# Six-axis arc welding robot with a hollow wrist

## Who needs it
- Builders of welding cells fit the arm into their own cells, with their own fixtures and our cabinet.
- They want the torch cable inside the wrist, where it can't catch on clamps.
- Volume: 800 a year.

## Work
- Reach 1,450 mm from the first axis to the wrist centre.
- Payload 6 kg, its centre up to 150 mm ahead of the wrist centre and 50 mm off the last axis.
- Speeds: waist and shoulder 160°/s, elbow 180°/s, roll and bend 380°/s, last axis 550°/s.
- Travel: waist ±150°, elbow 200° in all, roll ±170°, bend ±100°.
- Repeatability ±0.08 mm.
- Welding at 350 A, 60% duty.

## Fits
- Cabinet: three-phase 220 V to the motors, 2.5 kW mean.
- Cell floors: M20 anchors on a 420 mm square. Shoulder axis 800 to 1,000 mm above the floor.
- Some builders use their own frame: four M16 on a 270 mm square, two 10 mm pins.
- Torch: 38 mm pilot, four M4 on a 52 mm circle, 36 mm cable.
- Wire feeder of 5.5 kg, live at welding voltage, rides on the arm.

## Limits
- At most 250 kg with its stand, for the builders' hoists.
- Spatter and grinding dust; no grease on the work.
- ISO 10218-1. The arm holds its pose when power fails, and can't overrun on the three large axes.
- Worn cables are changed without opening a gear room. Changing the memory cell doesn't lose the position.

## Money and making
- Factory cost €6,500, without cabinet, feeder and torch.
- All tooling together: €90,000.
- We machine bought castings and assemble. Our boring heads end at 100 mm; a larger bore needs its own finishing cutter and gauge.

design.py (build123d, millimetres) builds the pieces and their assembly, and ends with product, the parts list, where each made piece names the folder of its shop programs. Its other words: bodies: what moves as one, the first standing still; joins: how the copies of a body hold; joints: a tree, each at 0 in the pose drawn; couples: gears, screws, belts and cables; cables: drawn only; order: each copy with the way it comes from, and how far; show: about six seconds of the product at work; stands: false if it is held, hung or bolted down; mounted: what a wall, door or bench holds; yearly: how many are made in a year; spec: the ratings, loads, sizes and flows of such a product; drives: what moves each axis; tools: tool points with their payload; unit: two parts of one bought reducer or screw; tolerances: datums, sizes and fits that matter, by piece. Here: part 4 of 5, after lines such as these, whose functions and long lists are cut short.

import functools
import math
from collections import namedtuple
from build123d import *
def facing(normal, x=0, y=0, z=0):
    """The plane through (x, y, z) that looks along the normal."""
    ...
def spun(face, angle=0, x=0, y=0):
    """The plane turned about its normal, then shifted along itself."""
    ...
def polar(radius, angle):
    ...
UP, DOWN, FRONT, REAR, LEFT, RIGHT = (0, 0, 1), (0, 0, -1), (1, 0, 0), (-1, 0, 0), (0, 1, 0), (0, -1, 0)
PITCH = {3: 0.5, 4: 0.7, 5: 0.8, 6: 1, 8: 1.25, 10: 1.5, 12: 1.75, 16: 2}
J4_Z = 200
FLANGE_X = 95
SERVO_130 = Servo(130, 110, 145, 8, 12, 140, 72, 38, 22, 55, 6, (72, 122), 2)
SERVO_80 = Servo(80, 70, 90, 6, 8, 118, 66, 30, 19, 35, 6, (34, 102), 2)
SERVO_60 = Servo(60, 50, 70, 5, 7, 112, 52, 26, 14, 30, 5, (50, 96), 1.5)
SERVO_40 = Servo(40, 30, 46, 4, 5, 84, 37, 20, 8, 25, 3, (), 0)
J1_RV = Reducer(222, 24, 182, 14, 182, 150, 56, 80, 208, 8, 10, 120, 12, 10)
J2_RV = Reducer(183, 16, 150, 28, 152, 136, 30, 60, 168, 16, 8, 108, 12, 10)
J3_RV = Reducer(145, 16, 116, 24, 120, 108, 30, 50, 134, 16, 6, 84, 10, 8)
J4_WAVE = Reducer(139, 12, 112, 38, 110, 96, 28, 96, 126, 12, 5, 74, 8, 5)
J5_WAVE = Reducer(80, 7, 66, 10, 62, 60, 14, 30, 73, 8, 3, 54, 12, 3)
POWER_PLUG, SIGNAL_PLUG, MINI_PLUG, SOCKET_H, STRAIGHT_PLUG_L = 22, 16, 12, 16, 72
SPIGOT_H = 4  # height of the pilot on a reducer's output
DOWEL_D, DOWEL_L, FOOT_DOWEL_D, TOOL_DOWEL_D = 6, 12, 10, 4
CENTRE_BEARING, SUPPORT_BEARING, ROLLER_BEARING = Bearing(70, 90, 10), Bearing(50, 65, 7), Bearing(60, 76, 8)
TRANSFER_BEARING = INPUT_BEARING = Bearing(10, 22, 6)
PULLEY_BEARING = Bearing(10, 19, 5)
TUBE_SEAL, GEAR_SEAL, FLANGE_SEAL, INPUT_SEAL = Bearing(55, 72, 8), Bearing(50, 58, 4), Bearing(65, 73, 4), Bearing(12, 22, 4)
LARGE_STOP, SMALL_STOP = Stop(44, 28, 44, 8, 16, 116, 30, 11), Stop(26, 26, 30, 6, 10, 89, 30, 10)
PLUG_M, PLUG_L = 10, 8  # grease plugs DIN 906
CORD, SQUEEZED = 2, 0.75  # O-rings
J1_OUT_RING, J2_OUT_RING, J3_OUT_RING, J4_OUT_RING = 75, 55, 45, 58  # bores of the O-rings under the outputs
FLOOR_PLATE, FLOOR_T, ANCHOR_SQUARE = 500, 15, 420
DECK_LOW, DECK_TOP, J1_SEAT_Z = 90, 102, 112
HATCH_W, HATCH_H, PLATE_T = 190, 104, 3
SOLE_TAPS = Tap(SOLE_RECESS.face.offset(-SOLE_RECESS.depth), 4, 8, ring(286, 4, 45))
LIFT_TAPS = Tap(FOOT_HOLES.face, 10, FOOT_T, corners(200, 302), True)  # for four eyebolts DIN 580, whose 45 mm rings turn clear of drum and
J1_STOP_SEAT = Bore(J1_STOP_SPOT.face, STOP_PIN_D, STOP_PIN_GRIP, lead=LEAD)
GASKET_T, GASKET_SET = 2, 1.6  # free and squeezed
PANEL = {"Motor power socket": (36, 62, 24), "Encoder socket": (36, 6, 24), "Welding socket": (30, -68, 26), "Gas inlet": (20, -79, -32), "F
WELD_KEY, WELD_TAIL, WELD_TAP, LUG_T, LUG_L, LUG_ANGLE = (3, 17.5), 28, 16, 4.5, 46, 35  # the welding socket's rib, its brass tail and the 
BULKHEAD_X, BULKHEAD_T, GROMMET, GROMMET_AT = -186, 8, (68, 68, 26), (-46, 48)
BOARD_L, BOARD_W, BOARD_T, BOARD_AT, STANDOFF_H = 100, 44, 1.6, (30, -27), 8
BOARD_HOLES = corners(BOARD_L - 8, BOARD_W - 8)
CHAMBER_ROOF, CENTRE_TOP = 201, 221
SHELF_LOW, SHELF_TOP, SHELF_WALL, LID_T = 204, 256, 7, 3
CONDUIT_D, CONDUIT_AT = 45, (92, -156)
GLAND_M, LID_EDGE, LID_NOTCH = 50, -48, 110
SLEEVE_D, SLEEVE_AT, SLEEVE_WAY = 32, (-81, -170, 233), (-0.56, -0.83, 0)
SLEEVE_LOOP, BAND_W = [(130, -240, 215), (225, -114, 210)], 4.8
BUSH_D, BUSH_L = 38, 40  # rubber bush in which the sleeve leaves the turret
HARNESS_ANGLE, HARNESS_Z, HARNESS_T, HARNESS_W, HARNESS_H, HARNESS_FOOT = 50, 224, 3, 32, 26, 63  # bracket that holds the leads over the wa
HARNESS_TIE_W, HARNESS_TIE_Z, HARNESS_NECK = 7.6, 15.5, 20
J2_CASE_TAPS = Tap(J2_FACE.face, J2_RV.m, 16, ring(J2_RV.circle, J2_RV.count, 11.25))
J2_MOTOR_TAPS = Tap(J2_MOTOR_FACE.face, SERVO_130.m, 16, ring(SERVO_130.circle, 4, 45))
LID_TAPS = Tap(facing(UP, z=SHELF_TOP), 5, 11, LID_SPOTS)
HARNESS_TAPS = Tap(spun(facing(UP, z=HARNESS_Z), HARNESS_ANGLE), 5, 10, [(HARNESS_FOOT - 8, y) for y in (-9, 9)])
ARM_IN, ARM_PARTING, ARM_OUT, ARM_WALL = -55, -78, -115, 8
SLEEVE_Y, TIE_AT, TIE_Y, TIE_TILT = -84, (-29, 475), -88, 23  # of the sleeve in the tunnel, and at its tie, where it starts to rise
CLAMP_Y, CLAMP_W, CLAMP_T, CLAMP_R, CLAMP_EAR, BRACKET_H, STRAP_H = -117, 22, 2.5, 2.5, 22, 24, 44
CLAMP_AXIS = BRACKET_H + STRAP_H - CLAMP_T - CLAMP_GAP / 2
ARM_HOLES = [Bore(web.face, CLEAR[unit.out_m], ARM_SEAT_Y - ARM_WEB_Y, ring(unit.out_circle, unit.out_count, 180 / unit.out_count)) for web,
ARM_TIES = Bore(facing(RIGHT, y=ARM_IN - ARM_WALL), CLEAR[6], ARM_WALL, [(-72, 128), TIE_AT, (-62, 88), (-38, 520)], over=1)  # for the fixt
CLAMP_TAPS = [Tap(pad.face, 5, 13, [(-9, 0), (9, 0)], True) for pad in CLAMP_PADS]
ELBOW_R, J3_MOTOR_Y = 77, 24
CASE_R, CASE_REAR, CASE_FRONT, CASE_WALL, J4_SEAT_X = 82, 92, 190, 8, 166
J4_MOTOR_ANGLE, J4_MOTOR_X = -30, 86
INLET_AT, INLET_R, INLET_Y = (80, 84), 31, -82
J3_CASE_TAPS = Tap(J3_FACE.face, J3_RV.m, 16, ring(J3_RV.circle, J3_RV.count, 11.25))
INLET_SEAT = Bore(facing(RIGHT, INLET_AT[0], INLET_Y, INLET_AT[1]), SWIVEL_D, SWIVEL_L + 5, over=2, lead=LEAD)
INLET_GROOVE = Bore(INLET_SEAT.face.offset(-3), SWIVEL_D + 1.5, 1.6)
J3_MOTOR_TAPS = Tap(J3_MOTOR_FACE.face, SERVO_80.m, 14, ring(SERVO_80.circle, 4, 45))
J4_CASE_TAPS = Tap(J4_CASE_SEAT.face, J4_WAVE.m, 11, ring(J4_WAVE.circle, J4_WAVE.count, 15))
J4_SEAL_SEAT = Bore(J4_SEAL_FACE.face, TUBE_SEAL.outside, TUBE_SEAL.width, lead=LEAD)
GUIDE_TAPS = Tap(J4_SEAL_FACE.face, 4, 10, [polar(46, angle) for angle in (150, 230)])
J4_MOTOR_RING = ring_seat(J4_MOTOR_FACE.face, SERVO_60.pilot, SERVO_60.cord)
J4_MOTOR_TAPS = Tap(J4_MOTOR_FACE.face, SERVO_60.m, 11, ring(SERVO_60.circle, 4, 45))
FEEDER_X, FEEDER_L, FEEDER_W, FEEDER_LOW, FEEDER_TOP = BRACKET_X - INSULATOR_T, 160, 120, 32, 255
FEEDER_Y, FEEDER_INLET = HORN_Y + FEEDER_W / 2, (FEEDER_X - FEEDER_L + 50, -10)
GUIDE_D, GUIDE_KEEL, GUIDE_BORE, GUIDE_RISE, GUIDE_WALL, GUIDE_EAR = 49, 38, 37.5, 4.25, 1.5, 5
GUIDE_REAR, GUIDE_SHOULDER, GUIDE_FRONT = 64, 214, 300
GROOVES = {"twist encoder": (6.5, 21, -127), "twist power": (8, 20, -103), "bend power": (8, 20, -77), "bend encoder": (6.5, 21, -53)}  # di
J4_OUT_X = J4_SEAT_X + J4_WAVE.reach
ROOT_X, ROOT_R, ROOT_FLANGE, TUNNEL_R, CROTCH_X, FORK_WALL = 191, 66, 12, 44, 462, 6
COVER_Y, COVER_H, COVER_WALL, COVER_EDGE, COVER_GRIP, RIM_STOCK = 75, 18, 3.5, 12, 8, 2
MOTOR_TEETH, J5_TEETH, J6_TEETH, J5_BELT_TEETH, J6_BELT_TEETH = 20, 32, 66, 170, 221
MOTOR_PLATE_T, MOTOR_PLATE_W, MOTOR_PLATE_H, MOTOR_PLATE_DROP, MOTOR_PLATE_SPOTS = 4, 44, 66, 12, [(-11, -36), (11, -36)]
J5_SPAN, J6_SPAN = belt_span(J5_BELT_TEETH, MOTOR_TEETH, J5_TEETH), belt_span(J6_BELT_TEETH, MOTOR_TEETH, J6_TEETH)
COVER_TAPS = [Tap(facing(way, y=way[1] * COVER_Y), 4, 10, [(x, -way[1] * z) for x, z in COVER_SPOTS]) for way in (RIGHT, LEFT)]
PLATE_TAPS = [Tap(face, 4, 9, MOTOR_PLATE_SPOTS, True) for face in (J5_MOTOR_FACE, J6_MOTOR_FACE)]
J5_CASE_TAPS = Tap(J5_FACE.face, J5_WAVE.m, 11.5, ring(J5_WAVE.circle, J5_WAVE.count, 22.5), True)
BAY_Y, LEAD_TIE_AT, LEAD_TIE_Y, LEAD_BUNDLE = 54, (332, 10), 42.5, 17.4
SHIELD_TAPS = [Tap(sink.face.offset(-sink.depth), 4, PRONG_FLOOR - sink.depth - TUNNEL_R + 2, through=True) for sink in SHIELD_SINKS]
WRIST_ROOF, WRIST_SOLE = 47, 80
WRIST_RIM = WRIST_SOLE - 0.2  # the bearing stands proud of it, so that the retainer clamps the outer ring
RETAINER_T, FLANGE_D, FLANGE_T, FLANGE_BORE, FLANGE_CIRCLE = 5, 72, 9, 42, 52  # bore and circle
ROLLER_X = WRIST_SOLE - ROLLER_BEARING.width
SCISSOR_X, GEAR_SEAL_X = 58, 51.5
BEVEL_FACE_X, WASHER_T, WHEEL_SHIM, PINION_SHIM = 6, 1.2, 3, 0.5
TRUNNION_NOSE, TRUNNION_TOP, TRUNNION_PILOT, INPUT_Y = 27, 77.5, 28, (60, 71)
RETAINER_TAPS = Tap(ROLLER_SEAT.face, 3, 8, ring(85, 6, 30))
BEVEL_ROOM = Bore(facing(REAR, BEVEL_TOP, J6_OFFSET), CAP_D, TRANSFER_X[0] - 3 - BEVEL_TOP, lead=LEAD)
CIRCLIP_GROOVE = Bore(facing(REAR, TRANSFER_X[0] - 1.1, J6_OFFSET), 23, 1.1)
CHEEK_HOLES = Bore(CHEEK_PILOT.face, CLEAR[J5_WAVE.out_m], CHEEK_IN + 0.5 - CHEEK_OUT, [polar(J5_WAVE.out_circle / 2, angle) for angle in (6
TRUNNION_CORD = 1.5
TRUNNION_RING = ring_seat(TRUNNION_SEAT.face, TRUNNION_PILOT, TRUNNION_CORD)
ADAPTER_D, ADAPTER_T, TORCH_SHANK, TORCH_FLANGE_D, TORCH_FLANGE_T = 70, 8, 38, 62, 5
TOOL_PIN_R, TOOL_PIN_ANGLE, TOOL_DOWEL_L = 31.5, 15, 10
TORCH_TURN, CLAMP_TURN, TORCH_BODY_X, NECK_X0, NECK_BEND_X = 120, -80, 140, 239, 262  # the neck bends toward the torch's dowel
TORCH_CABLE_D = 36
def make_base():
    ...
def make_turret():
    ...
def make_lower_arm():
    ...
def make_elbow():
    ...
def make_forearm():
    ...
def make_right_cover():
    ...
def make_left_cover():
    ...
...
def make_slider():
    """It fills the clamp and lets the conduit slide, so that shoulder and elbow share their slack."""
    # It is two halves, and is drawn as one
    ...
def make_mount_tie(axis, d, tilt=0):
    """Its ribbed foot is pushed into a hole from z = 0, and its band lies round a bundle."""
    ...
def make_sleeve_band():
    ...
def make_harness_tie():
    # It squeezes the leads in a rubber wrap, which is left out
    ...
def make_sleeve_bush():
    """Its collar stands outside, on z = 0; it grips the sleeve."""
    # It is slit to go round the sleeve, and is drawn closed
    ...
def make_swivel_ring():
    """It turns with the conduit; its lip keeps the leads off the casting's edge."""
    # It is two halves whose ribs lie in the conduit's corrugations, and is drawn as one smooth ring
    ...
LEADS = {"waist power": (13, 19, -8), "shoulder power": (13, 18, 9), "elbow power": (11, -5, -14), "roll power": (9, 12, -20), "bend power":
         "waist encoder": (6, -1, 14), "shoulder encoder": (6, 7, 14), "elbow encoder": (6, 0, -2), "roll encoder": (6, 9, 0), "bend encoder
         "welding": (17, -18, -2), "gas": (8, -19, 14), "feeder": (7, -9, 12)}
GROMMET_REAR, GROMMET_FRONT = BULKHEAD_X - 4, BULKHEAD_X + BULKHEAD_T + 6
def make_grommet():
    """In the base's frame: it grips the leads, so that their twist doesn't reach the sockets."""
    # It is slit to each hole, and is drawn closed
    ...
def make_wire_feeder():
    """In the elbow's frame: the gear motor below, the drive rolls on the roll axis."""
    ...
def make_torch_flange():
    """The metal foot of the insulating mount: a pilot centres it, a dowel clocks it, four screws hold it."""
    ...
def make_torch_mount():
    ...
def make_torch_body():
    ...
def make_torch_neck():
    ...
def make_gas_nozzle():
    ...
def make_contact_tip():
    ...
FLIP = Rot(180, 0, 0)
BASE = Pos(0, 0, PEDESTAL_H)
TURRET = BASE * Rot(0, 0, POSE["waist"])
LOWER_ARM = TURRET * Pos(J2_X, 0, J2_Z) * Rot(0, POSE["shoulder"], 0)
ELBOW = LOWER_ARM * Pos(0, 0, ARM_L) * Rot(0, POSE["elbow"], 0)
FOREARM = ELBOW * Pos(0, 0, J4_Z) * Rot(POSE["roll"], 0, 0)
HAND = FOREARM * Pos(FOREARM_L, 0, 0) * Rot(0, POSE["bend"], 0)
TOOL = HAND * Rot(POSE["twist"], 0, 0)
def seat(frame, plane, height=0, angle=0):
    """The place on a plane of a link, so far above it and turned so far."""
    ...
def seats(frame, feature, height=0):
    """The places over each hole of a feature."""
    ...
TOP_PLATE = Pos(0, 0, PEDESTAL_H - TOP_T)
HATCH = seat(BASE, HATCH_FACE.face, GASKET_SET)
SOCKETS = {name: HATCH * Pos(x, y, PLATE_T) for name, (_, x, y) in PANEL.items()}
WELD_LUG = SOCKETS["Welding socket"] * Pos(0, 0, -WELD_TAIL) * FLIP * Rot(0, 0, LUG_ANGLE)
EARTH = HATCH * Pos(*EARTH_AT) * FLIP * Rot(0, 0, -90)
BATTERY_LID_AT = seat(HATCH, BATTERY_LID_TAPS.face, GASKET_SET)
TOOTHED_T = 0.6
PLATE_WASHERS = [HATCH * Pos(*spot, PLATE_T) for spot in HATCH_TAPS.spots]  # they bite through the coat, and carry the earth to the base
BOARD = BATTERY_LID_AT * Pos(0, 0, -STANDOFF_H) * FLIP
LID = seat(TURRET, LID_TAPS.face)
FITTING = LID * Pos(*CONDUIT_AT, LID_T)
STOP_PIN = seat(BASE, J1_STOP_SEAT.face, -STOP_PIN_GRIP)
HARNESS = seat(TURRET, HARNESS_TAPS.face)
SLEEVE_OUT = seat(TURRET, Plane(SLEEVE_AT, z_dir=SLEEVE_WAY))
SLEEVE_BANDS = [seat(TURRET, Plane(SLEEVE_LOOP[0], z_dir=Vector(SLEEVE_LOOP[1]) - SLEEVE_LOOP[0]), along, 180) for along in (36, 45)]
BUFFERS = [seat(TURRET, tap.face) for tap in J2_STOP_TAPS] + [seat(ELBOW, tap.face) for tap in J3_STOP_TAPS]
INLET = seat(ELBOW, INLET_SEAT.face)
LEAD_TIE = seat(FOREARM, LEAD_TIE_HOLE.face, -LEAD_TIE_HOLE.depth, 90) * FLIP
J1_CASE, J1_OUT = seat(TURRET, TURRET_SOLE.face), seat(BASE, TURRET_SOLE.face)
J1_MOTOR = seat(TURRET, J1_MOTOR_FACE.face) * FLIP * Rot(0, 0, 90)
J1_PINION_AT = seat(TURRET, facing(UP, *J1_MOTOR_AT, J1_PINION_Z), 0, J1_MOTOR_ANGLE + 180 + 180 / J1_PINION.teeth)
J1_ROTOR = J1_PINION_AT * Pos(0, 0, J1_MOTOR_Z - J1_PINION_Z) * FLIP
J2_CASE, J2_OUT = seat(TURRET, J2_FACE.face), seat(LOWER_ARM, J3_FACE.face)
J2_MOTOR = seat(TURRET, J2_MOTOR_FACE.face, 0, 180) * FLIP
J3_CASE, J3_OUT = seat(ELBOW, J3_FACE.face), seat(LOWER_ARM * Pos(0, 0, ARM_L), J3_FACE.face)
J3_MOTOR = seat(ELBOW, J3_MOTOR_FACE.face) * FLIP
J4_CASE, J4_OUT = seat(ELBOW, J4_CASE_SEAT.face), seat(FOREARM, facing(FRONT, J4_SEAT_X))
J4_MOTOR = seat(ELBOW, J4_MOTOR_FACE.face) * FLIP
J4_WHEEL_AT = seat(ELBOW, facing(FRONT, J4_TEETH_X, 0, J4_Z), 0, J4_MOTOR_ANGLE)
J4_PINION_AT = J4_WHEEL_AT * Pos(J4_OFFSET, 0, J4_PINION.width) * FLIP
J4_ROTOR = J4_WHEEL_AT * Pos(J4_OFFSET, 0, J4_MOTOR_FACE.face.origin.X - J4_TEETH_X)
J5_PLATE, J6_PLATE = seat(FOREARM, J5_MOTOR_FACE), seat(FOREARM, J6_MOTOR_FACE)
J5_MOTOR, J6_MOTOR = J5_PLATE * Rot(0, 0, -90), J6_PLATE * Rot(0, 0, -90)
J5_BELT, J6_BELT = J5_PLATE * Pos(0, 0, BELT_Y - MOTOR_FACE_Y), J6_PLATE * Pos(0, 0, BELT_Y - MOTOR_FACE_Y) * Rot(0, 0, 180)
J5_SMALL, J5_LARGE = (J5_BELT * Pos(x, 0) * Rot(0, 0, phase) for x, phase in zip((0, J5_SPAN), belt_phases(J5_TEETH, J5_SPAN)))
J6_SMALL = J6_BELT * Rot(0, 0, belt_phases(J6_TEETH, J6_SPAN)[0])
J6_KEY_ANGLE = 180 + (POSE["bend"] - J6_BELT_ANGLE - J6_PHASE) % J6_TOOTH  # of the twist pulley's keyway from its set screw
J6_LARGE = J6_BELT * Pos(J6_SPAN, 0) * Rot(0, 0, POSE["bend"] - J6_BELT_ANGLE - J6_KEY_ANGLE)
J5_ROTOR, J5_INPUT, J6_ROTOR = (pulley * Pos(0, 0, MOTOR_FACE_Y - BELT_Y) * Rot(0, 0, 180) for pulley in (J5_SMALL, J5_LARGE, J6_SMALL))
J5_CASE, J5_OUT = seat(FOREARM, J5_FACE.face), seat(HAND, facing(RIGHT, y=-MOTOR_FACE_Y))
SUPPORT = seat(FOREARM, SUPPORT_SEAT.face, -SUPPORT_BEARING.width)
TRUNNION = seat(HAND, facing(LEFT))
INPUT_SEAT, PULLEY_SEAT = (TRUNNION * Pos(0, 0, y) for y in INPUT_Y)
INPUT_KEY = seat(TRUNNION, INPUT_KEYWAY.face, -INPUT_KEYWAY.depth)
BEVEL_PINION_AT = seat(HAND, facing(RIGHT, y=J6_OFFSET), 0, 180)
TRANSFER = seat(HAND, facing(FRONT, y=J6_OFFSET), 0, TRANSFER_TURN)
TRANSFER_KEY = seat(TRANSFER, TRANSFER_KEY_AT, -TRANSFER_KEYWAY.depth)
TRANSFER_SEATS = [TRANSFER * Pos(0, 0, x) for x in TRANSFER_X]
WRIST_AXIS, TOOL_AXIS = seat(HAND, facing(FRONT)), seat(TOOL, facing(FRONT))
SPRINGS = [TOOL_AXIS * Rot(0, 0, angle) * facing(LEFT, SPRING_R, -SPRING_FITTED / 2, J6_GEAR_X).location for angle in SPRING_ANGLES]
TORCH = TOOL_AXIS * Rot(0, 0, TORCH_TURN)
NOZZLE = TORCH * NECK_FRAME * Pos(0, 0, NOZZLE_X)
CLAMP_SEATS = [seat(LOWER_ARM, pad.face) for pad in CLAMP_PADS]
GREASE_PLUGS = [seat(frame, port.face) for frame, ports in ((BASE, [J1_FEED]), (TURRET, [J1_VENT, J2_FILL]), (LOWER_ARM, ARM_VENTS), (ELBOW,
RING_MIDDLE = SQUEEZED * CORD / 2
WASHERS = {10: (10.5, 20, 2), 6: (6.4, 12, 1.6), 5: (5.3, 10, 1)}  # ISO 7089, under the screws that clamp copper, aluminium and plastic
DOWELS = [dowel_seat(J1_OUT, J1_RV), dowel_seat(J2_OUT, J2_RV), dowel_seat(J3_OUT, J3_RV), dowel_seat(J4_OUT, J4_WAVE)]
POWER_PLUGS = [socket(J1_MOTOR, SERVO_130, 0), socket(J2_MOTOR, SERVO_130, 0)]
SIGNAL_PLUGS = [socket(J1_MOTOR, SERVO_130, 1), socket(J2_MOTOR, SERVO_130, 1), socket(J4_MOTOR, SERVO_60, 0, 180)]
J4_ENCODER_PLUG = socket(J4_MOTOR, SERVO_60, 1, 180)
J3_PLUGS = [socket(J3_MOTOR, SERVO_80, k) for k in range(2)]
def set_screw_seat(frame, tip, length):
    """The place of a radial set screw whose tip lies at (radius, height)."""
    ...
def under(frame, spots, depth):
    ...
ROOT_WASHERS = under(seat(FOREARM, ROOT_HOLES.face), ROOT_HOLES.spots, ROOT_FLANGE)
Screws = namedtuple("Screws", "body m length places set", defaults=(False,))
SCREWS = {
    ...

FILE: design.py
    "Waist pinion screw": Screws("waist rotor", 6, 30, seats(J1_PINION_AT, J1_PINION_SINK, -J1_PINION_SINK.depth)),
    "Lid screw": Screws("turret", 5, 12, seats(TURRET, LID_TAPS, LID_T)),
    "Harness screw": Screws("turret", 5, 12, seats(TURRET, HARNESS_TAPS, HARNESS_T)),
    "Shoulder stop screw": Screws("turret", LARGE_STOP.m, 30, [place * Pos(0, 0, LARGE_STOP.grip) for place in BUFFERS[:2]]),
    "Shoulder case screw": Screws("turret", J2_RV.m, 30, seats(TURRET, J2_CASE_TAPS, J2_RV.thick)),
    "Shoulder motor screw": Screws("turret", SERVO_130.m, 25, seats(TURRET, J2_MOTOR_TAPS, SERVO_130.flange)),
    "Shoulder gear screw": Screws("shoulder rotor", 6, 30, [J2_MOTOR * Pos(0, 0, SERVO_130.shaft_length + 18)]),
    "Shoulder output screw": Screws("lower arm", J2_RV.out_m, 35, seats(LOWER_ARM, ARM_HOLES[0])),
    "Elbow output screw": Screws("lower arm", J3_RV.out_m, 35, seats(LOWER_ARM, ARM_HOLES[1])),
    "Bracket screw": Screws("lower arm", 5, 12, [place for taps in CLAMP_TAPS for place in seats(LOWER_ARM, taps, CLAMP_T)]),
    "Strap screw": Screws("lower arm", 5, 12, [place for clamp in CLAMP_SEATS for place in seats(clamp, EAR_HOLES, CLAMP_T)]),
    "Elbow stop screw": Screws("upper arm", SMALL_STOP.m, 20, [place * Pos(0, 0, SMALL_STOP.grip) for place in BUFFERS[2:]]),
    "Elbow case screw": Screws("upper arm", J3_RV.m, 30, seats(ELBOW, J3_CASE_TAPS, J3_RV.thick)),
    "Elbow motor screw": Screws("upper arm", SERVO_80.m, 20, seats(ELBOW, J3_MOTOR_TAPS, SERVO_80.flange)),
    "Elbow gear screw": Screws("elbow rotor", 6, 30, [J3_MOTOR * Pos(0, 0, SERVO_80.shaft_length + 18)]),
    "Roll case screw": Screws("upper arm", J4_WAVE.m, 20, seats(ELBOW, J4_CASE_TAPS, J4_WAVE.thick)),
    "Roll motor screw": Screws("upper arm", SERVO_60.m, 16, seats(ELBOW, J4_MOTOR_TAPS, SERVO_60.flange)),
    "Roll pinion screw": Screws("roll rotor", J4_PINION_SET.m, 6, [set_screw_seat(J4_PINION_AT, (keyway(SERVO_60.shaft, SERVO_60.key) - 0.3, J4_PINION_SET.face.origin.Z), 6)], True),
    "Roll wheel screw": Screws("roll input", 3, 20, seats(J4_WHEEL_AT, J4_WHEEL_HOLES)),
    "Feeder bracket screw": Screws("upper arm", 6, 20, seats(ELBOW, BRACKET_HOLES)),
    "Feeder screw": Screws("upper arm", 6, 30, seats(ELBOW, FEEDER_HOLES, BUSH_COLLAR + WASHERS[6][2])),
    "Guide screw": Screws("upper arm", 4, 30, seats(ELBOW, GUIDE_TAPS, J4_MOTOR_X - GUIDE_REAR)),
    "Roll output screw": Screws("forearm", J4_WAVE.out_m, 25, [place * Pos(0, 0, WASHERS[J4_WAVE.out_m][2]) for place in ROOT_WASHERS]),
    "Right shield screw": Screws("forearm", 4, 20, seats(FOREARM, SHIELD_TAPS[0])),
    "Left shield screw": Screws("forearm", 4, 20, seats(FOREARM, SHIELD_TAPS[1])),
    "Bend motor screw": Screws("forearm", SERVO_40.m, 10, under(J5_PLATE, MOTOR_PLATE_TAPS.spots, SERVO_40.flange)),
    "Twist motor screw": Screws("forearm", SERVO_40.m, 10, under(J6_PLATE, MOTOR_PLATE_TAPS.spots, SERVO_40.flange)),
    "Bend plate screw": Screws("forearm", 4, 12, seats(FOREARM, PLATE_TAPS[0], MOTOR_PLATE_T)),
    "Twist plate screw": Screws("forearm", 4, 12, seats(FOREARM, PLATE_TAPS[1], MOTOR_PLATE_T)),
    "Bend case screw": Screws("forearm", J5_WAVE.m, 16, seats(FOREARM, J5_CASE_TAPS, J5_WAVE.thick)),
    "Right cover screw": Screws("forearm", 4, 16, seats(FOREARM, COVER_TAPS[0], COVER_GRIP)),
    "Left cover screw": Screws("forearm", 4, 16, seats(FOREARM, COVER_TAPS[1], COVER_GRIP)),
    "Bend motor pulley screw": Screws("bend rotor", 3, 3, [set_screw_seat(J5_SMALL, (SERVO_40.shaft / 2, 0), 3)], True),
    "Bend pulley screw": Screws("bend input", 3, 8, [set_screw_seat(J5_LARGE, (SERVO_40.shaft / 2, 0), 8)], True),
    "Twist motor pulley screw": Screws("twist rotor", 3, 3, [set_screw_seat(J6_SMALL, (SERVO_40.shaft / 2, 0), 3)], True),
    "Twist pulley screw": Screws("bevel shaft", 3, 8, [set_screw_seat(J6_LARGE, (PULLEY_FIT / 2, 0), 8)], True),
    "Bevel wheel screw": Screws("transfer shaft", 4, 8, [TRANSFER * Pos(0, 0, BEVEL_FACE_X - WASHER_T) * FLIP]),
    "Bend output screw": Screws("wrist", J5_WAVE.out_m, 25, under(seat(HAND, CHEEK_HOLES.face), CHEEK_HOLES.spots, CHEEK_HOLES.depth)),
    "Trunnion screw": Screws("wrist", 3, 12, seats(TRUNNION, TRUNNION_SINKS, -TRUNNION_SINKS.depth)),
    "Retainer screw": Screws("wrist", 3, 12, seats(HAND, RETAINER_TAPS, WRIST_SOLE - WRIST_RIM + RETAINER_T)),
    "Flange screw": Screws("flange", 4, 20, seats(TOOL_AXIS, FLANGE_SINKS, -FLANGE_SINKS.depth)),
    "Adapter screw": Screws("flange", 4, 12, seats(TOOL_AXIS, ADAPTER_SINKS, -ADAPTER_SINKS.depth)),
    "Torch screw": Screws("flange", 4, 12, seats(TOOL_AXIS, TORCH_TAPS, TORCH_FLANGE_T)),
}


def screws(name):
    kind = SCREWS[name]
    return [place * (make_set_screw if kind.set else make_cap_screw)(kind.m, kind.length) for place in kind.places]


if __name__ == "__main__":
    assembly = Compound(children=[
        Location() * make_floor_plate(),  # Floor plate-1
        Pos(0, 0, FLOOR_T) * make_column(),  # Column-1
        TOP_PLATE * make_top_plate(),  # Top plate-1
        *[place * make_dowel(FOOT_DOWEL_D, 20) for place in seats(TOP_PLATE, TOP_PINS, -TOP_PINS.depth)],  # Foot dowel
        BASE * make_base(),  # Base-1
        *[place * make_thread_plug() for place in seats(BASE, LIFT_TAPS)],  # Thread plug
        seat(BASE, SOLE_TAPS.face) * make_sole_cover(),  # Sole cover-1
        STOP_PIN * make_stop_pin(),  # Stop pin-1
        seat(BASE, J1_STOP_SEAT.face) * make_waist_buffer(),  # Waist buffer-1
        HATCH * make_connector_plate(),  # Connector plate-1
        SOCKETS["Motor power socket"] * make_panel_socket(36),  # Motor power socket-1
        SOCKETS["Encoder socket"] * make_panel_socket(36),  # Encoder socket-1
        SOCKETS["Welding socket"] * make_welding_socket(),  # Welding socket-1
        SOCKETS["Welding socket"] * make_welding_contact(),  # Welding contact-1
        SOCKETS["Welding socket"] * Pos(0, 0, -PLATE_T) * FLIP * make_nut(30, 36, 6),  # Welding socket nut-1
        WELD_LUG * make_welding_lug(),  # Welding lug-1
        WELD_LUG * Pos(0, 0, LUG_T) * make_ring(*WASHERS[10]),  # Lug washer-1

        SOCKETS["Gas inlet"] * make_panel_socket(20),  # Gas inlet-1
        SOCKETS["Feeder socket"] * make_panel_socket(20),  # Feeder socket-1
        *[HATCH * Pos(x, y) * FLIP * make_nut(36, 41, 5) for thread, x, y in PANEL.values() if thread == 36],  # Large socket nut
        *[HATCH * Pos(x, y) * FLIP * make_nut(20, 24, 4) for thread, x, y in PANEL.values() if thread == 20],  # Small socket nut
        EARTH * make_ring_terminal(),  # Earth lug-1
        *[place * make_ring(5.3, 10, TOOTHED_T) for place in [EARTH * Pos(0, 0, 1), *PLATE_WASHERS]],  # Earth washer
        EARTH * Pos(0, 0, 1 + TOOTHED_T) * make_nut(5, 8, 4.7),  # Earth nut-1
        HATCH * Pos(0, 0, -(GASKET_T + GASKET_SET) / 2) * make_plate_gasket(),  # Plate gasket-1
        BATTERY_LID_AT * Pos(0, 0, -(GASKET_T + GASKET_SET) / 2) * make_lid_gasket(),  # Lid gasket-1
        BASE * make_grommet(),  # Lead grommet-1
        BATTERY_LID_AT * make_battery_lid(),  # Battery lid-1
        *[place * make_standoff() for place in under(BATTERY_LID_AT, BOARD_HOLES, 0)],  # Standoff
        BOARD * make_battery_board(),  # Battery board-1
        BASE * Pos(0, 0, DECK_LOW) * make_guard_tube(),  # Guard tube-1
        seat(FOREARM, facing(REAR, J4_OUT_X + ROOT_FLANGE)) * make_guard_tube(),  # Guard tube-2
        seat(TURRET, facing(DOWN, z=CENTRE_TOP - 1)) * make_lip_seal(TUBE_SEAL),  # Tube seal-1
        seat(ELBOW, J4_SEAL_SEAT.face) * FLIP * make_lip_seal(TUBE_SEAL),  # Tube seal-2
        *[place * make_dowel(DOWEL_D, DOWEL_L) for place in DOWELS],  # Output dowel
        *[place * make_set_screw(PLUG_M, PLUG_L) for place in GREASE_PLUGS],  # Grease plug
        seat(HAND, BEVEL_ROOM.face) * make_end_cap(),  # End cap-1
        *[place * make_buffer(SMALL_STOP) for place in BUFFERS[2:]],  # Small buffer
        *[place * make_buffer(LARGE_STOP) for place in BUFFERS[:2]],  # Large buffer
        *[motor * Pos(0, 0, RING_MIDDLE) * make_o_ring(SERVO_130.pilot) for motor in (J1_MOTOR, J2_MOTOR)],  # Large motor O-ring
        J3_MOTOR * Pos(0, 0, RING_MIDDLE) * make_o_ring(SERVO_80.pilot),  # Elbow motor O-ring-1
        J4_MOTOR * Pos(0, 0, J4_MOTOR_RING.depth / 2) * make_o_ring(SERVO_60.pilot, SERVO_60.cord),  # Roll motor O-ring-1
        J1_OUT * Pos(0, 0, J1_RV.reach + SPIGOT_H + RING_MIDDLE) * make_o_ring(J1_OUT_RING),  # Waist output O-ring-1
        J2_OUT * Pos(0, 0, J2_RV.reach + SPIGOT_H + RING_MIDDLE) * make_o_ring(J2_OUT_RING),  # Shoulder output O-ring-1
        J3_OUT * Pos(0, 0, J3_RV.reach + SPIGOT_H + RING_MIDDLE) * make_o_ring(J3_OUT_RING),  # Elbow output O-ring-1
        J4_OUT * Pos(0, 0, J4_WAVE.reach + RING_MIDDLE) * make_o_ring(J4_OUT_RING),  # Roll output O-ring-1
        *[place * make_plug(POWER_PLUG) for place in POWER_PLUGS],  # Large angle plug
        *[place * make_plug(SIGNAL_PLUG) for place in SIGNAL_PLUGS],  # Small angle plug
        J3_PLUGS[0] * make_straight_plug(POWER_PLUG),  # Elbow power plug-1
        J3_PLUGS[1] * make_straight_plug(SIGNAL_PLUG),  # Elbow encoder plug-1
        J4_ENCODER_PLUG * make_plug(MINI_PLUG),  # Roll encoder plug-1
        SLEEVE_OUT * make_sleeve_bush(),  # Sleeve bush-1
        *[place * make_sleeve_band() for place in SLEEVE_BANDS],  # Sleeve band

        TURRET * make_turret(),  # Turret-1
        J1_CASE * make_reducer_case(J1_RV),  # Waist reducer case-1
        J1_OUT * make_j1_carrier(),  # Waist reducer carrier-1
        TURRET * make_centre_gear(),  # Waist centre gear-1
        J1_CASE * Pos(0, 0, RING_MIDDLE) * make_o_ring(J1_RV.spigot + CORD),  # Waist O-ring-1
        TURRET * Pos(0, 0, CHAMBER_ROOF) * make_race(CENTRE_BEARING, True),  # Centre bearing inner-1
        TURRET * Pos(0, 0, CHAMBER_ROOF) * make_race(CENTRE_BEARING, False),  # Centre bearing outer-1
        J1_MOTOR * make_servo(SERVO_130),  # Waist motor-1
        J1_ROTOR * make_servo_rotor(SERVO_130),  # Waist rotor-1
        J1_PINION_AT * make_j1_pinion(),  # Waist pinion-1
        LID * make_trough_lid(),  # Trough lid-1
        FITTING * make_conduit_fitting(),  # Conduit fitting-1
        LID * Pos(*CONDUIT_AT) * FLIP * make_nut(GLAND_M, 55, 6),  # Conduit nut-1
        HARNESS * make_harness_bracket(),  # Harness bracket-1
        HARNESS * Pos(0, 0, HARNESS_TIE_Z - HARNESS_TIE_W / 2) * make_harness_tie(),  # Harness tie-1

        J2_CASE * make_reducer_case(J2_RV),  # Shoulder reducer case-1
        J2_OUT * make_carrier(J2_RV),  # Shoulder reducer carrier-1
        J2_MOTOR * make_input_gear(SERVO_130),  # Shoulder input gear-1
        J2_CASE * Pos(0, 0, RING_MIDDLE) * make_o_ring(J2_RV.spigot + CORD),  # Shoulder O-ring-1
        J2_MOTOR * make_servo(SERVO_130),  # Shoulder motor-1
        J2_MOTOR * make_servo_rotor(SERVO_130),  # Shoulder rotor-1
        LOWER_ARM * make_lower_arm(),  # Lower arm-1
        seat(LOWER_ARM, spun(ARM_TIES.face, 0, *TIE_AT)) * make_mount_tie(ARM_IN - ARM_WALL - TIE_Y, SLEEVE_D, TIE_TILT),  # Sleeve tie-1
        *[clamp * make_conduit_bracket() for clamp in CLAMP_SEATS],  # Conduit bracket
        *[clamp * make_slider() for clamp in CLAMP_SEATS],  # Conduit slider
        *[place * FLIP * make_lock_nut() for clamp in CLAMP_SEATS for place in seats(clamp, EAR_HOLES, -CLAMP_T)],  # Strap nut
        *[clamp * Pos(0, 0, BRACKET_H + STRAP_H) * FLIP * make_conduit_strap() for clamp in CLAMP_SEATS],  # Conduit strap

        ELBOW * make_elbow(),  # Elbow-1
        J3_CASE * make_reducer_case(J3_RV),  # Elbow reducer case-1
        J3_OUT * make_carrier(J3_RV),  # Elbow reducer carrier-1
        J3_MOTOR * make_input_gear(SERVO_80),  # Elbow input gear-1
        J3_CASE * Pos(0, 0, RING_MIDDLE) * make_o_ring(J3_RV.spigot + CORD),  # Elbow O-ring-1
        J3_MOTOR * make_servo(SERVO_80),  # Elbow motor-1
        J3_MOTOR * make_servo_rotor(SERVO_80),  # Elbow rotor-1
        J4_CASE * make_reducer_case(J4_WAVE),  # Roll reducer case-1
        J4_OUT * make_j4_output(),  # Roll reducer output-1
        J4_WHEEL_AT * Pos(0, 0, J4_SEAT_X - J4_TEETH_X) * make_j4_input(),  # Roll wave generator-1
        J4_CASE * Pos(0, 0, RING_MIDDLE) * make_o_ring(J4_WAVE.spigot + CORD),  # Roll O-ring-1
        J4_WHEEL_AT * make_j4_wheel(),  # Roll wheel-1
        J4_PINION_AT * make_j4_pinion(),  # Roll pinion-1
        J4_MOTOR * make_servo(SERVO_60),  # Roll motor-1
        J4_ROTOR * make_servo_rotor(SERVO_60),  # Roll rotor-1
        ELBOW * make_feeder_bracket(),  # Feeder bracket-1
        ELBOW * make_wire_feeder(),  # Wire feeder-1
        ELBOW * make_feeder_insulator(),  # Feeder insulator-1
        *[place * make_insulating_bush() for place in seats(ELBOW, FEEDER_HOLES)],  # Insulating bush
        *[place * make_ring(*WASHERS[6]) for place in seats(ELBOW, FEEDER_HOLES, BUSH_COLLAR)],  # Feeder washer
        INLET * Pos(0, 0, -INLET_SEAT.depth) * make_swivel_ring(),  # Swivel ring-1
        seat(ELBOW, INLET_GROOVE.face, -SNAP_T) * make_open_ring(INLET_GROOVE.d - 2 * SNAP_W, INLET_GROOVE.d, SNAP_T),  # Swivel snap ring-1
        ELBOW * make_cable_guide(),  # Cable guide-1

        FOREARM * make_forearm(),  # Forearm-1
        *[place * make_ring(*WASHERS[J4_WAVE.out_m]) for place in ROOT_WASHERS],  # Roll washer
        FOREARM * make_fork_shield(),  # Fork shield-1
        LEAD_TIE * make_mount_tie(BAY_Y - LEAD_TIE_Y, LEAD_BUNDLE),  # Lead tie-1
        seat(FOREARM, COVER_TAPS[0].face) * make_right_cover(),  # Right cover-1
        seat(FOREARM, COVER_TAPS[1].face) * make_left_cover(),  # Left cover-1
        *[plate * make_motor_plate() for plate in (J5_PLATE, J6_PLATE)],  # Motor plate
        J5_MOTOR * make_servo(SERVO_40),  # Bend motor-1
        J5_ROTOR * make_servo_rotor(SERVO_40),  # Bend rotor-1
        J6_MOTOR * make_servo(SERVO_40),  # Twist motor-1
        J6_ROTOR * make_servo_rotor(SERVO_40),  # Twist rotor-1
        *[place * make_pulley(MOTOR_TEETH) for place in (J5_SMALL, J6_SMALL)],  # Motor pulley
        J5_LARGE * make_pulley(J5_TEETH),  # Bend pulley-1
        J6_LARGE * make_pulley(J6_TEETH, J6_KEY_ANGLE, True),  # Twist pulley-1
        J5_BELT * make_belt(J5_BELT_TEETH, J5_TEETH, J5_SPAN),  # Bend belt-1
        J6_BELT * make_belt(J6_BELT_TEETH, J6_TEETH, J6_SPAN),  # Twist belt-1
        J5_CASE * make_j5_case(),  # Bend reducer case-1
        J5_OUT * make_j5_output(),  # Bend reducer output-1
        J5_INPUT * make_j5_input(),  # Bend wave generator-1
        SUPPORT * make_race(SUPPORT_BEARING, True),  # Support bearing inner-1
        SUPPORT * make_race(SUPPORT_BEARING, False),  # Support bearing outer-1

        HAND * make_wrist(),  # Wrist-1
        TRUNNION * make_trunnion(),  # Trunnion-1
        TRUNNION * make_bevel_shaft(),  # Bevel shaft-1
        seat(HAND, TRUNNION_RING.face, -TRUNNION_RING.depth / 2) * make_o_ring(TRUNNION_PILOT, TRUNNION_CORD),  # Trunnion O-ring-1
        INPUT_KEY * make_key(),  # Pulley key-1
        INPUT_SEAT * make_race(INPUT_BEARING, True),  # Input bearing inner-1
        INPUT_SEAT * make_race(INPUT_BEARING, False),  # Input bearing outer-1
        PULLEY_SEAT * make_race(PULLEY_BEARING, True),  # Pulley bearing inner-1
        PULLEY_SEAT * make_race(PULLEY_BEARING, False),  # Pulley bearing outer-1
        TRUNNION * Pos(0, 0, INPUT_SEAL_Y) * FLIP * make_lip_seal(INPUT_SEAL),  # Input seal-1
        INPUT_SEAT * FLIP * make_ring(INPUT_NOSE + 0.1, 12, PINION_SHIM),  # Pinion shim-1
        BEVEL_PINION_AT * make_bevel_pinion(),  # Bevel pinion-1
        TRANSFER * Rot(0, 0, -TRANSFER_TURN) * FLIP * make_bevel_wheel(),  # Bevel wheel-1
        TRANSFER_KEY * make_key(),  # Bevel wheel key-1
        TRANSFER_SEATS[0] * FLIP * make_ring(TRANSFER_BEARING.bore + 0.1, 13, WHEEL_SHIM),  # Wheel shim-1
        TRANSFER * Pos(0, 0, BEVEL_FACE_X - WASHER_T) * make_ring(4.3, 15, WASHER_T),  # Bevel wheel washer-1
        TRANSFER * make_transfer_shaft(),  # Transfer shaft-1
        *[place * make_race(TRANSFER_BEARING, True) for place in TRANSFER_SEATS],  # Transfer bearing inner
        *[place * make_race(TRANSFER_BEARING, False) for place in TRANSFER_SEATS],  # Transfer bearing outer
        TRANSFER_SEATS[0] * Pos(0, 0, TRANSFER_BEARING.width) * make_bearing_spacer(),  # Bearing spacer-1
        *[place * FLIP * make_open_ring(18.4, CIRCLIP_GROOVE.d, 1) for place in (TRANSFER_SEATS[0], INPUT_SEAT * Rot(0, 0, 180))],  # Circlip
        WRIST_AXIS * Pos(0, 0, GEAR_SEAL_X) * make_lip_seal(GEAR_SEAL),  # Gear seal-1
        TOOL_AXIS * make_j6_wheel(),  # Twist wheel-1
        TOOL_AXIS * Rot(0, 0, SCISSOR_TURN) * make_scissor_wheel(),  # Scissor wheel-1
        *[place * make_scissor_spring() for place in SPRINGS],  # Scissor spring
        *[place * make_dowel(LIMIT_PINS.d, 8) for place in seats(TOOL_AXIS, LIMIT_PINS, -LIMIT_PINS.depth)],  # Limit pin
        seat(TOOL_AXIS, SCISSOR_GROOVE.face, -SCISSOR_GROOVE.depth) * make_open_ring(SCISSOR_GROOVE.d, SCISSOR_GROOVE.d + 2 * SNAP_W, SNAP_T),  # Scissor snap ring-1
        WRIST_AXIS * Pos(0, 0, ROLLER_X) * make_race(ROLLER_BEARING, True),  # Flange bearing inner-1
        WRIST_AXIS * Pos(0, 0, ROLLER_X) * make_race(ROLLER_BEARING, False),  # Flange bearing outer-1
        WRIST_AXIS * Pos(0, 0, WRIST_SOLE) * make_bearing_retainer(),  # Bearing retainer-1
        WRIST_AXIS * Pos(0, 0, WRIST_SOLE + RETAINER_T) * FLIP * make_lip_seal(FLANGE_SEAL),  # Flange seal-1
        TOOL_AXIS * make_tool_flange(),  # Tool flange-1
        *[seats(TOOL_AXIS, hole, -hole.depth)[0] * Rot(0, 0, angle) * make_diamond_pin(TOOL_DOWEL_D, TOOL_DOWEL_L, hole.depth) for hole, angle in ((FLANGE_PIN, TOOL_PIN_ANGLE), (TORCH_PIN, 0))],  # Tool dowel
        TOOL_AXIS * make_torch_adapter(),  # Torch adapter-1
        TORCH * make_torch_flange(),  # Torch flange-1
        TORCH * make_torch_mount(),  # Torch mount-1
        TORCH * make_torch_body(),  # Torch body-1
        TORCH * make_torch_neck(),  # Torch neck-1
        NOZZLE * make_gas_nozzle(),  # Gas nozzle-1
        NOZZLE * make_contact_tip(),  # Contact tip-1

        *screws("Foot screw"),  # Foot screw
        *screws("Sole screw"),  # Sole screw
        *screws("Plate screw"),  # Plate screw
        *screws("Earth screw"),  # Earth screw
        *screws("Lug screw"),  # Lug screw
        *screws("Battery lid screw"),  # Battery lid screw
        *screws("Board screw"),  # Board screw
        *screws("Waist output screw"),  # Waist output screw
        *screws("Waist case screw"),  # Waist case screw
        *screws("Waist motor screw"),  # Waist motor screw
        *screws("Waist pinion screw"),  # Waist pinion screw
        *screws("Lid screw"),  # Lid screw
        *screws("Harness screw"),  # Harness screw
        *screws("Shoulder stop screw"),  # Shoulder stop screw
        *screws("Shoulder case screw"),  # Shoulder case screw
        *screws("Shoulder motor screw"),  # Shoulder motor screw
        *screws("Shoulder gear screw"),  # Shoulder gear screw
        *screws("Shoulder output screw"),  # Shoulder output screw
        *screws("Elbow output screw"),  # Elbow output screw
        *screws("Bracket screw"),  # Bracket screw
        *screws("Strap screw"),  # Strap screw
        *screws("Elbow stop screw"),  # Elbow stop screw
        *screws("Elbow case screw"),  # Elbow case screw
        *screws("Elbow motor screw"),  # Elbow motor screw
        *screws("Elbow gear screw"),  # Elbow gear screw
        *screws("Roll case screw"),  # Roll case screw
        *screws("Roll motor screw"),  # Roll motor screw
        *screws("Roll pinion screw"),  # Roll pinion screw
        *screws("Roll wheel screw"),  # Roll wheel screw
        *screws("Feeder bracket screw"),  # Feeder bracket screw
        *screws("Feeder screw"),  # Feeder screw
        *screws("Guide screw"),  # Guide screw
        *screws("Roll output screw"),  # Roll output screw
        *screws("Right shield screw"),  # Right shield screw
        *screws("Left shield screw"),  # Left shield screw
        *screws("Bend motor screw"),  # Bend motor screw
        *screws("Twist motor screw"),  # Twist motor screw
        *screws("Bend plate screw"),  # Bend plate screw
        *screws("Twist plate screw"),  # Twist plate screw
        *screws("Bend case screw"),  # Bend case screw
        *screws("Right cover screw"),  # Right cover screw
        *screws("Left cover screw"),  # Left cover screw
        *screws("Bend motor pulley screw"),  # Bend motor pulley screw
        *screws("Bend pulley screw"),  # Bend pulley screw
        *screws("Twist motor pulley screw"),  # Twist motor pulley screw
        *screws("Twist pulley screw"),  # Twist pulley screw
        *screws("Bevel wheel screw"),  # Bevel wheel screw
        *screws("Bend output screw"),  # Bend output screw
        *screws("Trunnion screw"),  # Trunnion screw
        *screws("Retainer screw"),  # Retainer screw
        *screws("Flange screw"),  # Flange screw
        *screws("Adapter screw"),  # Adapter screw
        *screws("Torch screw"),  # Torch screw
    ])


# ================================================================ cables
FRAMES = {"base": BASE, "turret": TURRET, "lower arm": LOWER_ARM, "upper arm": ELBOW, "forearm": FOREARM, "wrist": HAND, "flange": TOOL}


def on(body, *points, place=None):
    """Corners of a cable's way that move with a body, given in its frame or in that of a piece on it."""
    return [(body, ((place or FRAMES[body]) * Pos(point)).position) for point in points]


def rounded(route):
    """The way along straight runs from corner to corner, each bend as wide as its two runs allow, as stations of body, point and heading."""
    runs = [b[1] - a[1] for a, b in zip(route, route[1:])]
    angles = [0] + [math.radians(a.get_angle(b)) for a, b in zip(runs, runs[1:])] + [0]
    radii = [run.length / max(math.tan(a / 2) + math.tan(b / 2), 0.01) for run, a, b in zip(runs, angles, angles[1:])]
    way = [(*route[0], runs[0].normalized())]
    for k, (body, corner) in enumerate(route[1:-1], 1):
        ahead, radius, steps = runs[k - 1].normalized(), min(radii[k - 1], radii[k]), math.ceil(angles[k])
        if angles[k] < 0.001:
            way.append((body, corner, ahead))
            continue
        start, inward = corner - ahead * radius * math.tan(angles[k] / 2), ahead.cross(runs[k]).cross(ahead).normalized()
        for turn in (angles[k] * n / steps for n in range(steps + 1)):
            way.append((body, start + (ahead * math.sin(turn) + inward * (1 - math.cos(turn))) * radius, ahead * math.cos(turn) + inward * math.sin(turn)))
    return way + [(*route[-1], runs[-1].normalized())]


def lane(way, start):
    """The way of a lead that lies beside another way, from this point on and without twist."""
    beside, out = start - way[0][1], []
    for (body, point, heading), (_, _, before) in zip(way, way[:1] + way):
        beside -= (heading + before) * beside.dot(heading) / (1 + heading.dot(before))
        out.append((body, point + beside, heading))
    return out


def onward(way, ahead, route):
    """A way that goes on to a corner so far ahead, and then by this route."""
    body, point, heading = way[-1]
    return way + rounded([(body, point), (body, point + heading * ahead), *route])


def cable(d, finish, way):
    kept = way[:1]
    for station in way[1:-1]:
        if min((station[1] - end[1]).length for end in (kept[-1], way[-1])) > 2:
            kept.append(station)
    return {"d": d, "finish": finish, "through": [[body, list(point), list(heading)] for body, point, heading in kept + way[-1:]]}


# Ways of the leads inside the base
# Behind the plate each socket's leads lie in a loop, 200 to 440 mm long in a box 108 deep, so that the plate can be drawn out and wired:
# the run from the grommet, the corners, and the run to the socket.
SERVICE_LOOPS = {"Motor power socket": (33, [(-283, -72, 153), (-255, 49, 115)], 31), "Encoder socket": (23, [(-240, -79, 98), (-187, 41, 150)], 19),
                 "Welding socket": (17, [(-284, -73, 11), (-245, 97, 26), (-275, 105, 150)], 70),
                 "Gas inlet": (27, [(-275, -123, 45), (-264, 85, 67)], 24), "Feeder socket": (17, [(-260, -125, 185), (-248, -54, -28)], 22)}
SOCKET_OF = {"power": "Motor power socket", "encoder": "Encoder socket", "welding": "Welding socket", "gas": "Gas inlet", "feeder": "Feeder socket"}
GATHER, GATHER_L = 0.8, 60  # the leads lie so much closer in a bundle than in the grommet, and draw in over this length
# From the grommet the harness lies once round the drum on the sole cover before it rises through the waist: 950 mm to the tie, 177 degrees a metre at the ends of the range.
WAIST_LOOP = rounded(on("base", (GROMMET_FRONT, *GROMMET_AT), (-110, *GROMMET_AT), (-66, -103, 31), (31, -120, 31), (121, -36, 31), (100, 57, 31), (35, 116, 31), (-111, 112, 41),
                        (-58, -10, 24), (0, 0, 74), (0, 0, 110)) + on("turret", (0, 0, HARNESS_Z + HARNESS_TIE_Z)))


def from_grommet(lead, x, way):
    """A lead leaves its hole at this face of the grommet, and draws in to the bundle that follows a way."""
    _, y, z = LEADS[lead]
    hole, run, out = on("base", (x, GROMMET_AT[0] + y, GROMMET_AT[1] + z))[0][1], 0, []
    for (body, point, heading), (_, middle, _), (_, before, _) in zip(lane(way, hole), way, way[:1] + way):
        run += (middle - before).length
        inward = (middle - point) * (1 - GATHER) / GATHER_L
        out.append((body, point + inward * min(run, GATHER_L), (heading + inward * (0 < run < GATHER_L)).normalized()))
    return out


def up_the_waist(lead):
    """From the back of its socket, through the grommet and the waist's loop to the turret's tie."""
    name = SOCKET_OF[lead.split()[-1]]
    (leave, loop, enter), holes = SERVICE_LOOPS[name], [Vector(0, y, z) for other, (_, y, z) in LEADS.items() if SOCKET_OF[other.split()[-1]] == name]
    middle = Vector(GROMMET_REAR, *GROMMET_AT) + sum(holes, Vector()) / len(holes)
    if lead == "welding":
        end = on("base", *[(LUG_L + x, 0, LEADS[lead][0] / 2) for x in (enter, 0)], place=WELD_LUG)
    else:
        end = on("base", (0, 0, -22 - enter), (0, 0, -22), place=SOCKETS[name])
    behind = from_grommet(lead, GROMMET_REAR, rounded(on("base", middle, middle - (leave, 0, 0), *loop) + end))
    return [(body, point, -heading) for body, point, heading in behind[::-1]] + from_grommet(lead, GROMMET_FRONT, WAIST_LOOP)


def into_plug(body, place, d, lead):
    return on(body, (2 * d + lead, 0, d / 2 + 16), (2 * d, 0, d / 2 + 16), place=place)


def from_tie(x, y, rise):
    return on("turret", *[(x, y, HARNESS_Z + HARNESS_TIE_Z + z) for z in (0, rise)])


# The conduit bows out over the shoulder, 360 mm from fitting to clamp where the arm can draw 343 straight; it slides in both clamps, and what the shoulder doesn't need goes to the elbow's bow.
CONDUIT_FOOT = SHELF_TOP + LID_T + 14
CONDUIT = rounded(on("turret", (*CONDUIT_AT, CONDUIT_FOOT), (*CONDUIT_AT, CONDUIT_FOOT + 30), (*CONDUIT_AT, 345), (64, -171, 445))
                  + on("lower arm", *[(0, y, CLAMP_AXIS) for y in (-46, 0, 55)], place=CLAMP_SEATS[0]) + on("lower arm", *[(0, y, CLAMP_AXIS) for y in (-55, 0, 40)], place=CLAMP_SEATS[1])
                  + on("lower arm", (39, -216, 571)) + on("upper arm", *[(INLET_AT[0], y, INLET_AT[1]) for y in (-192, INLET_Y, INLET_Y + INLET_SEAT.depth - 4)]))

ARM_TRUNK = (rounded(from_tie(8, 4, 13) + on("turret", (116, 26, 393), (24, -108, 232), (*CONDUIT_AT, CONDUIT_FOOT - 54), (*CONDUIT_AT, CONDUIT_FOOT))) + CONDUIT
             + rounded(on("upper arm", *[(INLET_AT[0], y, INLET_AT[1]) for y in (0, J3_MOTOR_Y)])))
# The sleeve crosses the shoulder's hub inside the conduit's bow. It leaves the upper pocket over the rear rim, below the end of the inlet's orbit, and is free from there to the feeder,
# which draws it away ahead of the conduit as the elbow folds.
SLEEVE = rounded(on("turret", (0, 0, -BUSH_L), (0, 0, 0), (0, 0, 130), place=SLEEVE_OUT) + on("turret", *SLEEVE_LOOP, (213, -133, 383))
                 + on("lower arm", (8, -127, 55), (-73, -85, 105), (-100, SLEEVE_Y, 285), (-21, -79, 474), (-54, -145, 543), (-225, -95, 555))
                 + on("upper arm", (-475, -105, 350), (-430, -45, 490), (*FEEDER_INLET, 370), (*FEEDER_INLET, FEEDER_TOP + 18)))
WELD_TRUNK = rounded(from_tie(0, -14, 37) + on("turret", (28, 27, 361), (20, -138, 366)) + on("turret", (0, 0, -BUSH_L - 82), (0, 0, -BUSH_L), place=SLEEVE_OUT)) + SLEEVE
# From the guide to the flange the torch cable is free for 446 mm, and rises and falls in the shield's slot: it keeps three diameters' radius to 90 degrees of bend each way,
# R87 at 110 and R71 at 130, where it is a wearing part.
TORCH_WAY = rounded(on("upper arm", (FEEDER_X + 34, 0, J4_Z), (-30, 0, J4_Z), *[(x, 0, J4_Z + GUIDE_RISE) for x in (30, GUIDE_REAR, GUIDE_FRONT, GUIDE_FRONT + 23)])
                    + on("forearm", (386, 0, -21), (592, 0, 51)) + on("wrist", (30, 0, 0)) + on("flange", (FLANGE_X, 0, 0)))


def turret_lead(lead, rise, corners, plug):
    return cable(LEADS[lead][0], "black rubber", onward(up_the_waist(lead), rise, on("turret", *corners) + plug))


def in_trunk(lead, trunk):
    way = up_the_waist(lead)
    return way + lane(trunk, way[-1][1])


def arm_lead(lead, ahead, corners, end):
    """One of the eight leads that go up the conduit."""
    return cable(LEADS[lead][0], "black rubber", onward(in_trunk(lead, ARM_TRUNK), ahead, on("upper arm", *corners) + end))


def into_elbow_plug(k, lead):
    return on("upper arm", (0, 0, STRAIGHT_PLUG_L + lead), (0, 0, STRAIGHT_PLUG_L), place=J3_PLUGS[k])


COIL_X, COIL_R, COIL_PITCH, COIL_END, COIL_STEPS = 239, 38, 30, -645, 10  # over the roll's range the coil shrinks to a radius of 28 and opens to 54
TIED = {"twist encoder": (0, -5.6), "twist power": (-3.8, 0), "bend power": (3.8, 0), "bend encoder": (0, 5.6)}  # in the forearm's tie


def wrist_lead(lead, ahead, corners, enter):
    """Up to the roll axis, along a groove of the guide, in a loose coil round it to the forearm's tie, and to the motor's lead-out."""
    k, (_, radius, angle) = list(GROOVES).index(lead), GROOVES[lead]
    (u, v), (y, z) = polar(radius, angle), (LEAD_TIE_Y + TIED[lead][0], LEAD_TIE_AT[1] + TIED[lead][1])
    turn = (COIL_END - angle + 17) / COIL_STEPS

    def along(at):
        return COIL_X + COIL_PITCH * (k / len(GROOVES) - (90 + at) / 360)

    way = on("upper arm", *[(x, u, J4_Z + v) for x in (GUIDE_REAR - enter, GUIDE_REAR, GUIDE_SHOULDER, along(angle))])
    for n in range(1, COIL_STEPS + 1):
        u, v = polar(COIL_R / math.cos(math.radians(turn / 2)), angle - 17 + turn * n)
        way += on("upper arm" if 2 * n <= COIL_STEPS else "forearm", (along(angle - 17 + turn * n), u, J4_Z + v), place=ELBOW)
    motor, out, bend = (J6_MOTOR, 18 - SERVO_40.body, 24) if lead.startswith("twist") else (J5_MOTOR, 4 - SERVO_40.body, -26)
    way += on("forearm", (285 + 10 * k, y, z), (LEAD_TIE_AT[0], y, z), (LEAD_TIE_AT[0] + (15, 10, 40, 40)[k], y, z))
    return arm_lead(lead, ahead, corners, way + on("forearm", *[(SERVO_40.frame / 2 + 4, 3.6 * (-1) ** k, out + run) for run in (bend, 0)], place=motor))


# Supply rails, all from the controller's cabinet through the sockets on the base:
#   three-phase 0 to 220 V from each axis's servo drive: waist and shoulder 6 A (18 A peak, 2.5 mm2), elbow 4 A (12 A, 1.5 mm2), roll 2.6 A (8 A, 0.75 mm2),
#     bend and twist 1.1 A (3.3 A, 0.5 mm2); each power lead also carries its motor's earth and brake;
#   24 V 3.2 A for the six brakes from the drives' brake outputs; the cabinet's stop button drops the drives' contactor and this rail;
#   5 V 0.6 A and RS-485 for the six encoders from the drives' feedback inputs; 3.6 V 0.3 mA back-up from the battery board, by the encoder socket's spare poles;
#   welding current 350 A at 36 V and 60% duty (70 mm2, 25 W a metre; it and the gas hose beside it are rated 105 C), gas, and 24 V 4 A for the feeder from the welding source;
#   the torch's collision switch goes by torch cable and feeder lead to the stop input.
# Sheaths end at the sockets' backs, where the cores are left out
# The wrist motors' flying leads have in-line plugs in the motor bay, and each is drawn as one lead
# Conduit and torch cable are corrugated, and are drawn smooth
# The liner that brings the wire from its drum to the feeder's inlet belongs to the welding cell and is left out
CABLES = [
    turret_lead("waist power", 16, [(40, 50, 307)], into_plug("turret", POWER_PLUGS[0], POWER_PLUG, 23)),
    turret_lead("waist encoder", 23, [], into_plug("turret", SIGNAL_PLUGS[0], SIGNAL_PLUG, 85)),
    turret_lead("shoulder power", 16, [(38, 78, 340)], into_plug("turret", POWER_PLUGS[1], POWER_PLUG, 16)),
    turret_lead("shoulder encoder", 68, [(32, 54, 327), (53, 81, 342)], into_plug("turret", SIGNAL_PLUGS[1], SIGNAL_PLUG, 40)),
    arm_lead("elbow power", 129, [(208, 170, -182)], into_elbow_plug(0, 48)),
    arm_lead("elbow encoder", 130, [(267, 122, -151), (172, 114, -110)], into_elbow_plug(1, 8)),
    arm_lead("roll power", 13, [], into_plug("upper arm", SIGNAL_PLUGS[2], SIGNAL_PLUG, 56)),
    arm_lead("roll encoder", 25, [(41, 38, 107)], into_plug("upper arm", J4_ENCODER_PLUG, MINI_PLUG, 14)),
    wrist_lead("bend power", 36, [(54, 42, 126), (39, 20, 152)], 20),
    wrist_lead("bend encoder", 39, [(59, 35, 126), (51, 27, 145)], 25),
    wrist_lead("twist power", 22, [(62, 52, 96), (29, 20, 155)], 22),
    wrist_lead("twist encoder", 39, [(68, 36, 126), (62, 8, 148)], 53),
    *[cable(LEADS[lead][0], finish, in_trunk(lead, WELD_TRUNK)) for lead, finish in (("welding", "black rubber"), ("gas", "blue plastic"), ("feeder", "black rubber"))],
    cable(4, "black rubber", rounded(on("base", (BOARD_L / 2 - 12, 0, BOARD_T), (BOARD_L / 2 - 12, 0, 90), place=BOARD)
                                     + on("base", (12, -6, -100), (12, -6, -22), place=SOCKETS["Encoder socket"]))),  # long enough to draw the lid out
    cable(4, "green plastic", rounded(on("base", (18, 0, 2.4), (31, 0, 2.4), (31, 0, 45), place=EARTH) + on("base", (-6, 13, -52), (-6, 13, -22), place=SOCKETS["Motor power socket"]))),
    cable(CONDUIT_D, "#14161c plastic", CONDUIT),
    cable(SLEEVE_D, "#8a8c88 plastic", SLEEVE),
    cable(TORCH_CABLE_D, "black rubber", TORCH_WAY),
    cable(3, "black rubber", rounded(on("flange", (-21, 0, 124), (-34, 0, 134), (-32, 0, 149), (-23, 0, 159), place=TORCH * Rot(0, 0, CLAMP_TURN)))),  # lead of the collision switch
]


# ================================================================ the product
YELLOW, BLACK, ZINC = "#e6aa0e paint", "#1b1c20 paint", "zinc steel"
STEEL, IRON, ALLOY, GEAR_STEEL = "mild steel S235", "ductile iron", "aluminium A356", "alloy steel 42CrMo4"
# The aluminium castings are heat-treated to T6 at the foundry before they are milled, which their routes leave out
MADE = {
    "Floor plate": (STEEL, BLACK), "Column": (STEEL, BLACK), "Top plate": (STEEL, BLACK),
    "Base": (IRON, YELLOW), "Turret": (IRON, YELLOW), "Lower arm": (IRON, YELLOW),
    "Elbow": (ALLOY, YELLOW), "Forearm": (ALLOY, YELLOW), "Right cover": (ALLOY, YELLOW), "Left cover": (ALLOY, YELLOW), "Wrist": (ALLOY, YELLOW),
    "Sole cover": (STEEL, ZINC), "Connector plate": (STEEL, YELLOW), "Battery lid": (STEEL, YELLOW), "Trough lid": (STEEL, YELLOW), "Conduit bracket": (STEEL, YELLOW), "Conduit strap": (STEEL, ZINC),
    "Plate gasket": ("rubber NBR", "black rubber"), "Lid gasket": ("rubber NBR", "black rubber"), "Feeder bracket": (STEEL, ZINC), "Motor plate": (STEEL, ZINC), "Battery board": ("FR4", "green plastic"),
    "Waist pinion": (GEAR_STEEL, "steel"), "Roll pinion": (GEAR_STEEL, "steel"), "Roll wheel": (GEAR_STEEL, "steel"), "Twist wheel": (GEAR_STEEL, "steel"),
    "Scissor wheel": (GEAR_STEEL, "steel"), "Scissor spring": ("spring steel", "steel"), "Stop pin": ("structural steel S355", "blackened steel"), "Harness bracket": (STEEL, ZINC),
    "Cable guide": ("PA12", "black plastic"), "Fork shield": ("TPU", "#e6aa0e plastic"), "Feeder insulator": ("phenolic laminate", "#5a3a22 plastic"),
    "Transfer shaft": (GEAR_STEEL, "steel"), "Bevel shaft": (GEAR_STEEL, "steel"), "Guard tube": ("steel C45", "blackened steel"), "Bearing spacer": ("steel C45", "steel"),
    "Trunnion": ("steel C45", "steel"), "Tool flange": ("steel C45", "blackened steel"),
    "Bearing retainer": ("aluminium 6061-T6", "black anodised aluminium"), "Torch adapter": ("aluminium 6061-T6", "black anodised aluminium"),
}


def thread(male, d, pitch, start, end):
    return {"male": male, "d": d, "pitch": pitch, "from": list(start), "to": list(end)}


def tapped(m, spots, z0, z1):
    return [thread(False, m, PITCH[m], (*spot, z0), (*spot, z1)) for spot in spots]


def unit(name, finish="steel", material="steel", **more):
    return {"bought": name, "finish": finish, "material": material, **more}


def motor(axis, servo, name, case_grams, rotor_grams):
    name = f"AC servo motor {servo.frame} frame 220 V {name}, 17-bit absolute encoder, thermal protector"
    sockets = [thread(True, d, 1, (servo.frame / 2 + 4, 0, -depth), (servo.frame / 2 + SOCKET_H, 0, -depth)) for depth, d in zip(servo.sockets, socket_sizes(servo))]
    end = tapped(6, [(0, 0)], servo.shaft_length, servo.shaft_length - 16) if servo.shaft > 15 else []
    return {f"{axis} motor": unit(name, BLACK, "aluminium", grams=case_grams, threads=sockets), f"{axis} rotor": unit(name, grams=rotor_grams, threads=end)}


def out_taps(reducer):
    return tapped(reducer.out_m, out_spots(reducer), reducer.reach, reducer.reach - 2 * reducer.out_m - 4)


def rings(name, bought):
    return {f"{name} inner": unit(bought), f"{name} outer": unit(bought)}


def lip_seal(seal):
    return unit(f"rotary shaft seal {seal.bore} x {seal.outside} x {seal.width}, NBR", "black rubber", "rubber NBR")
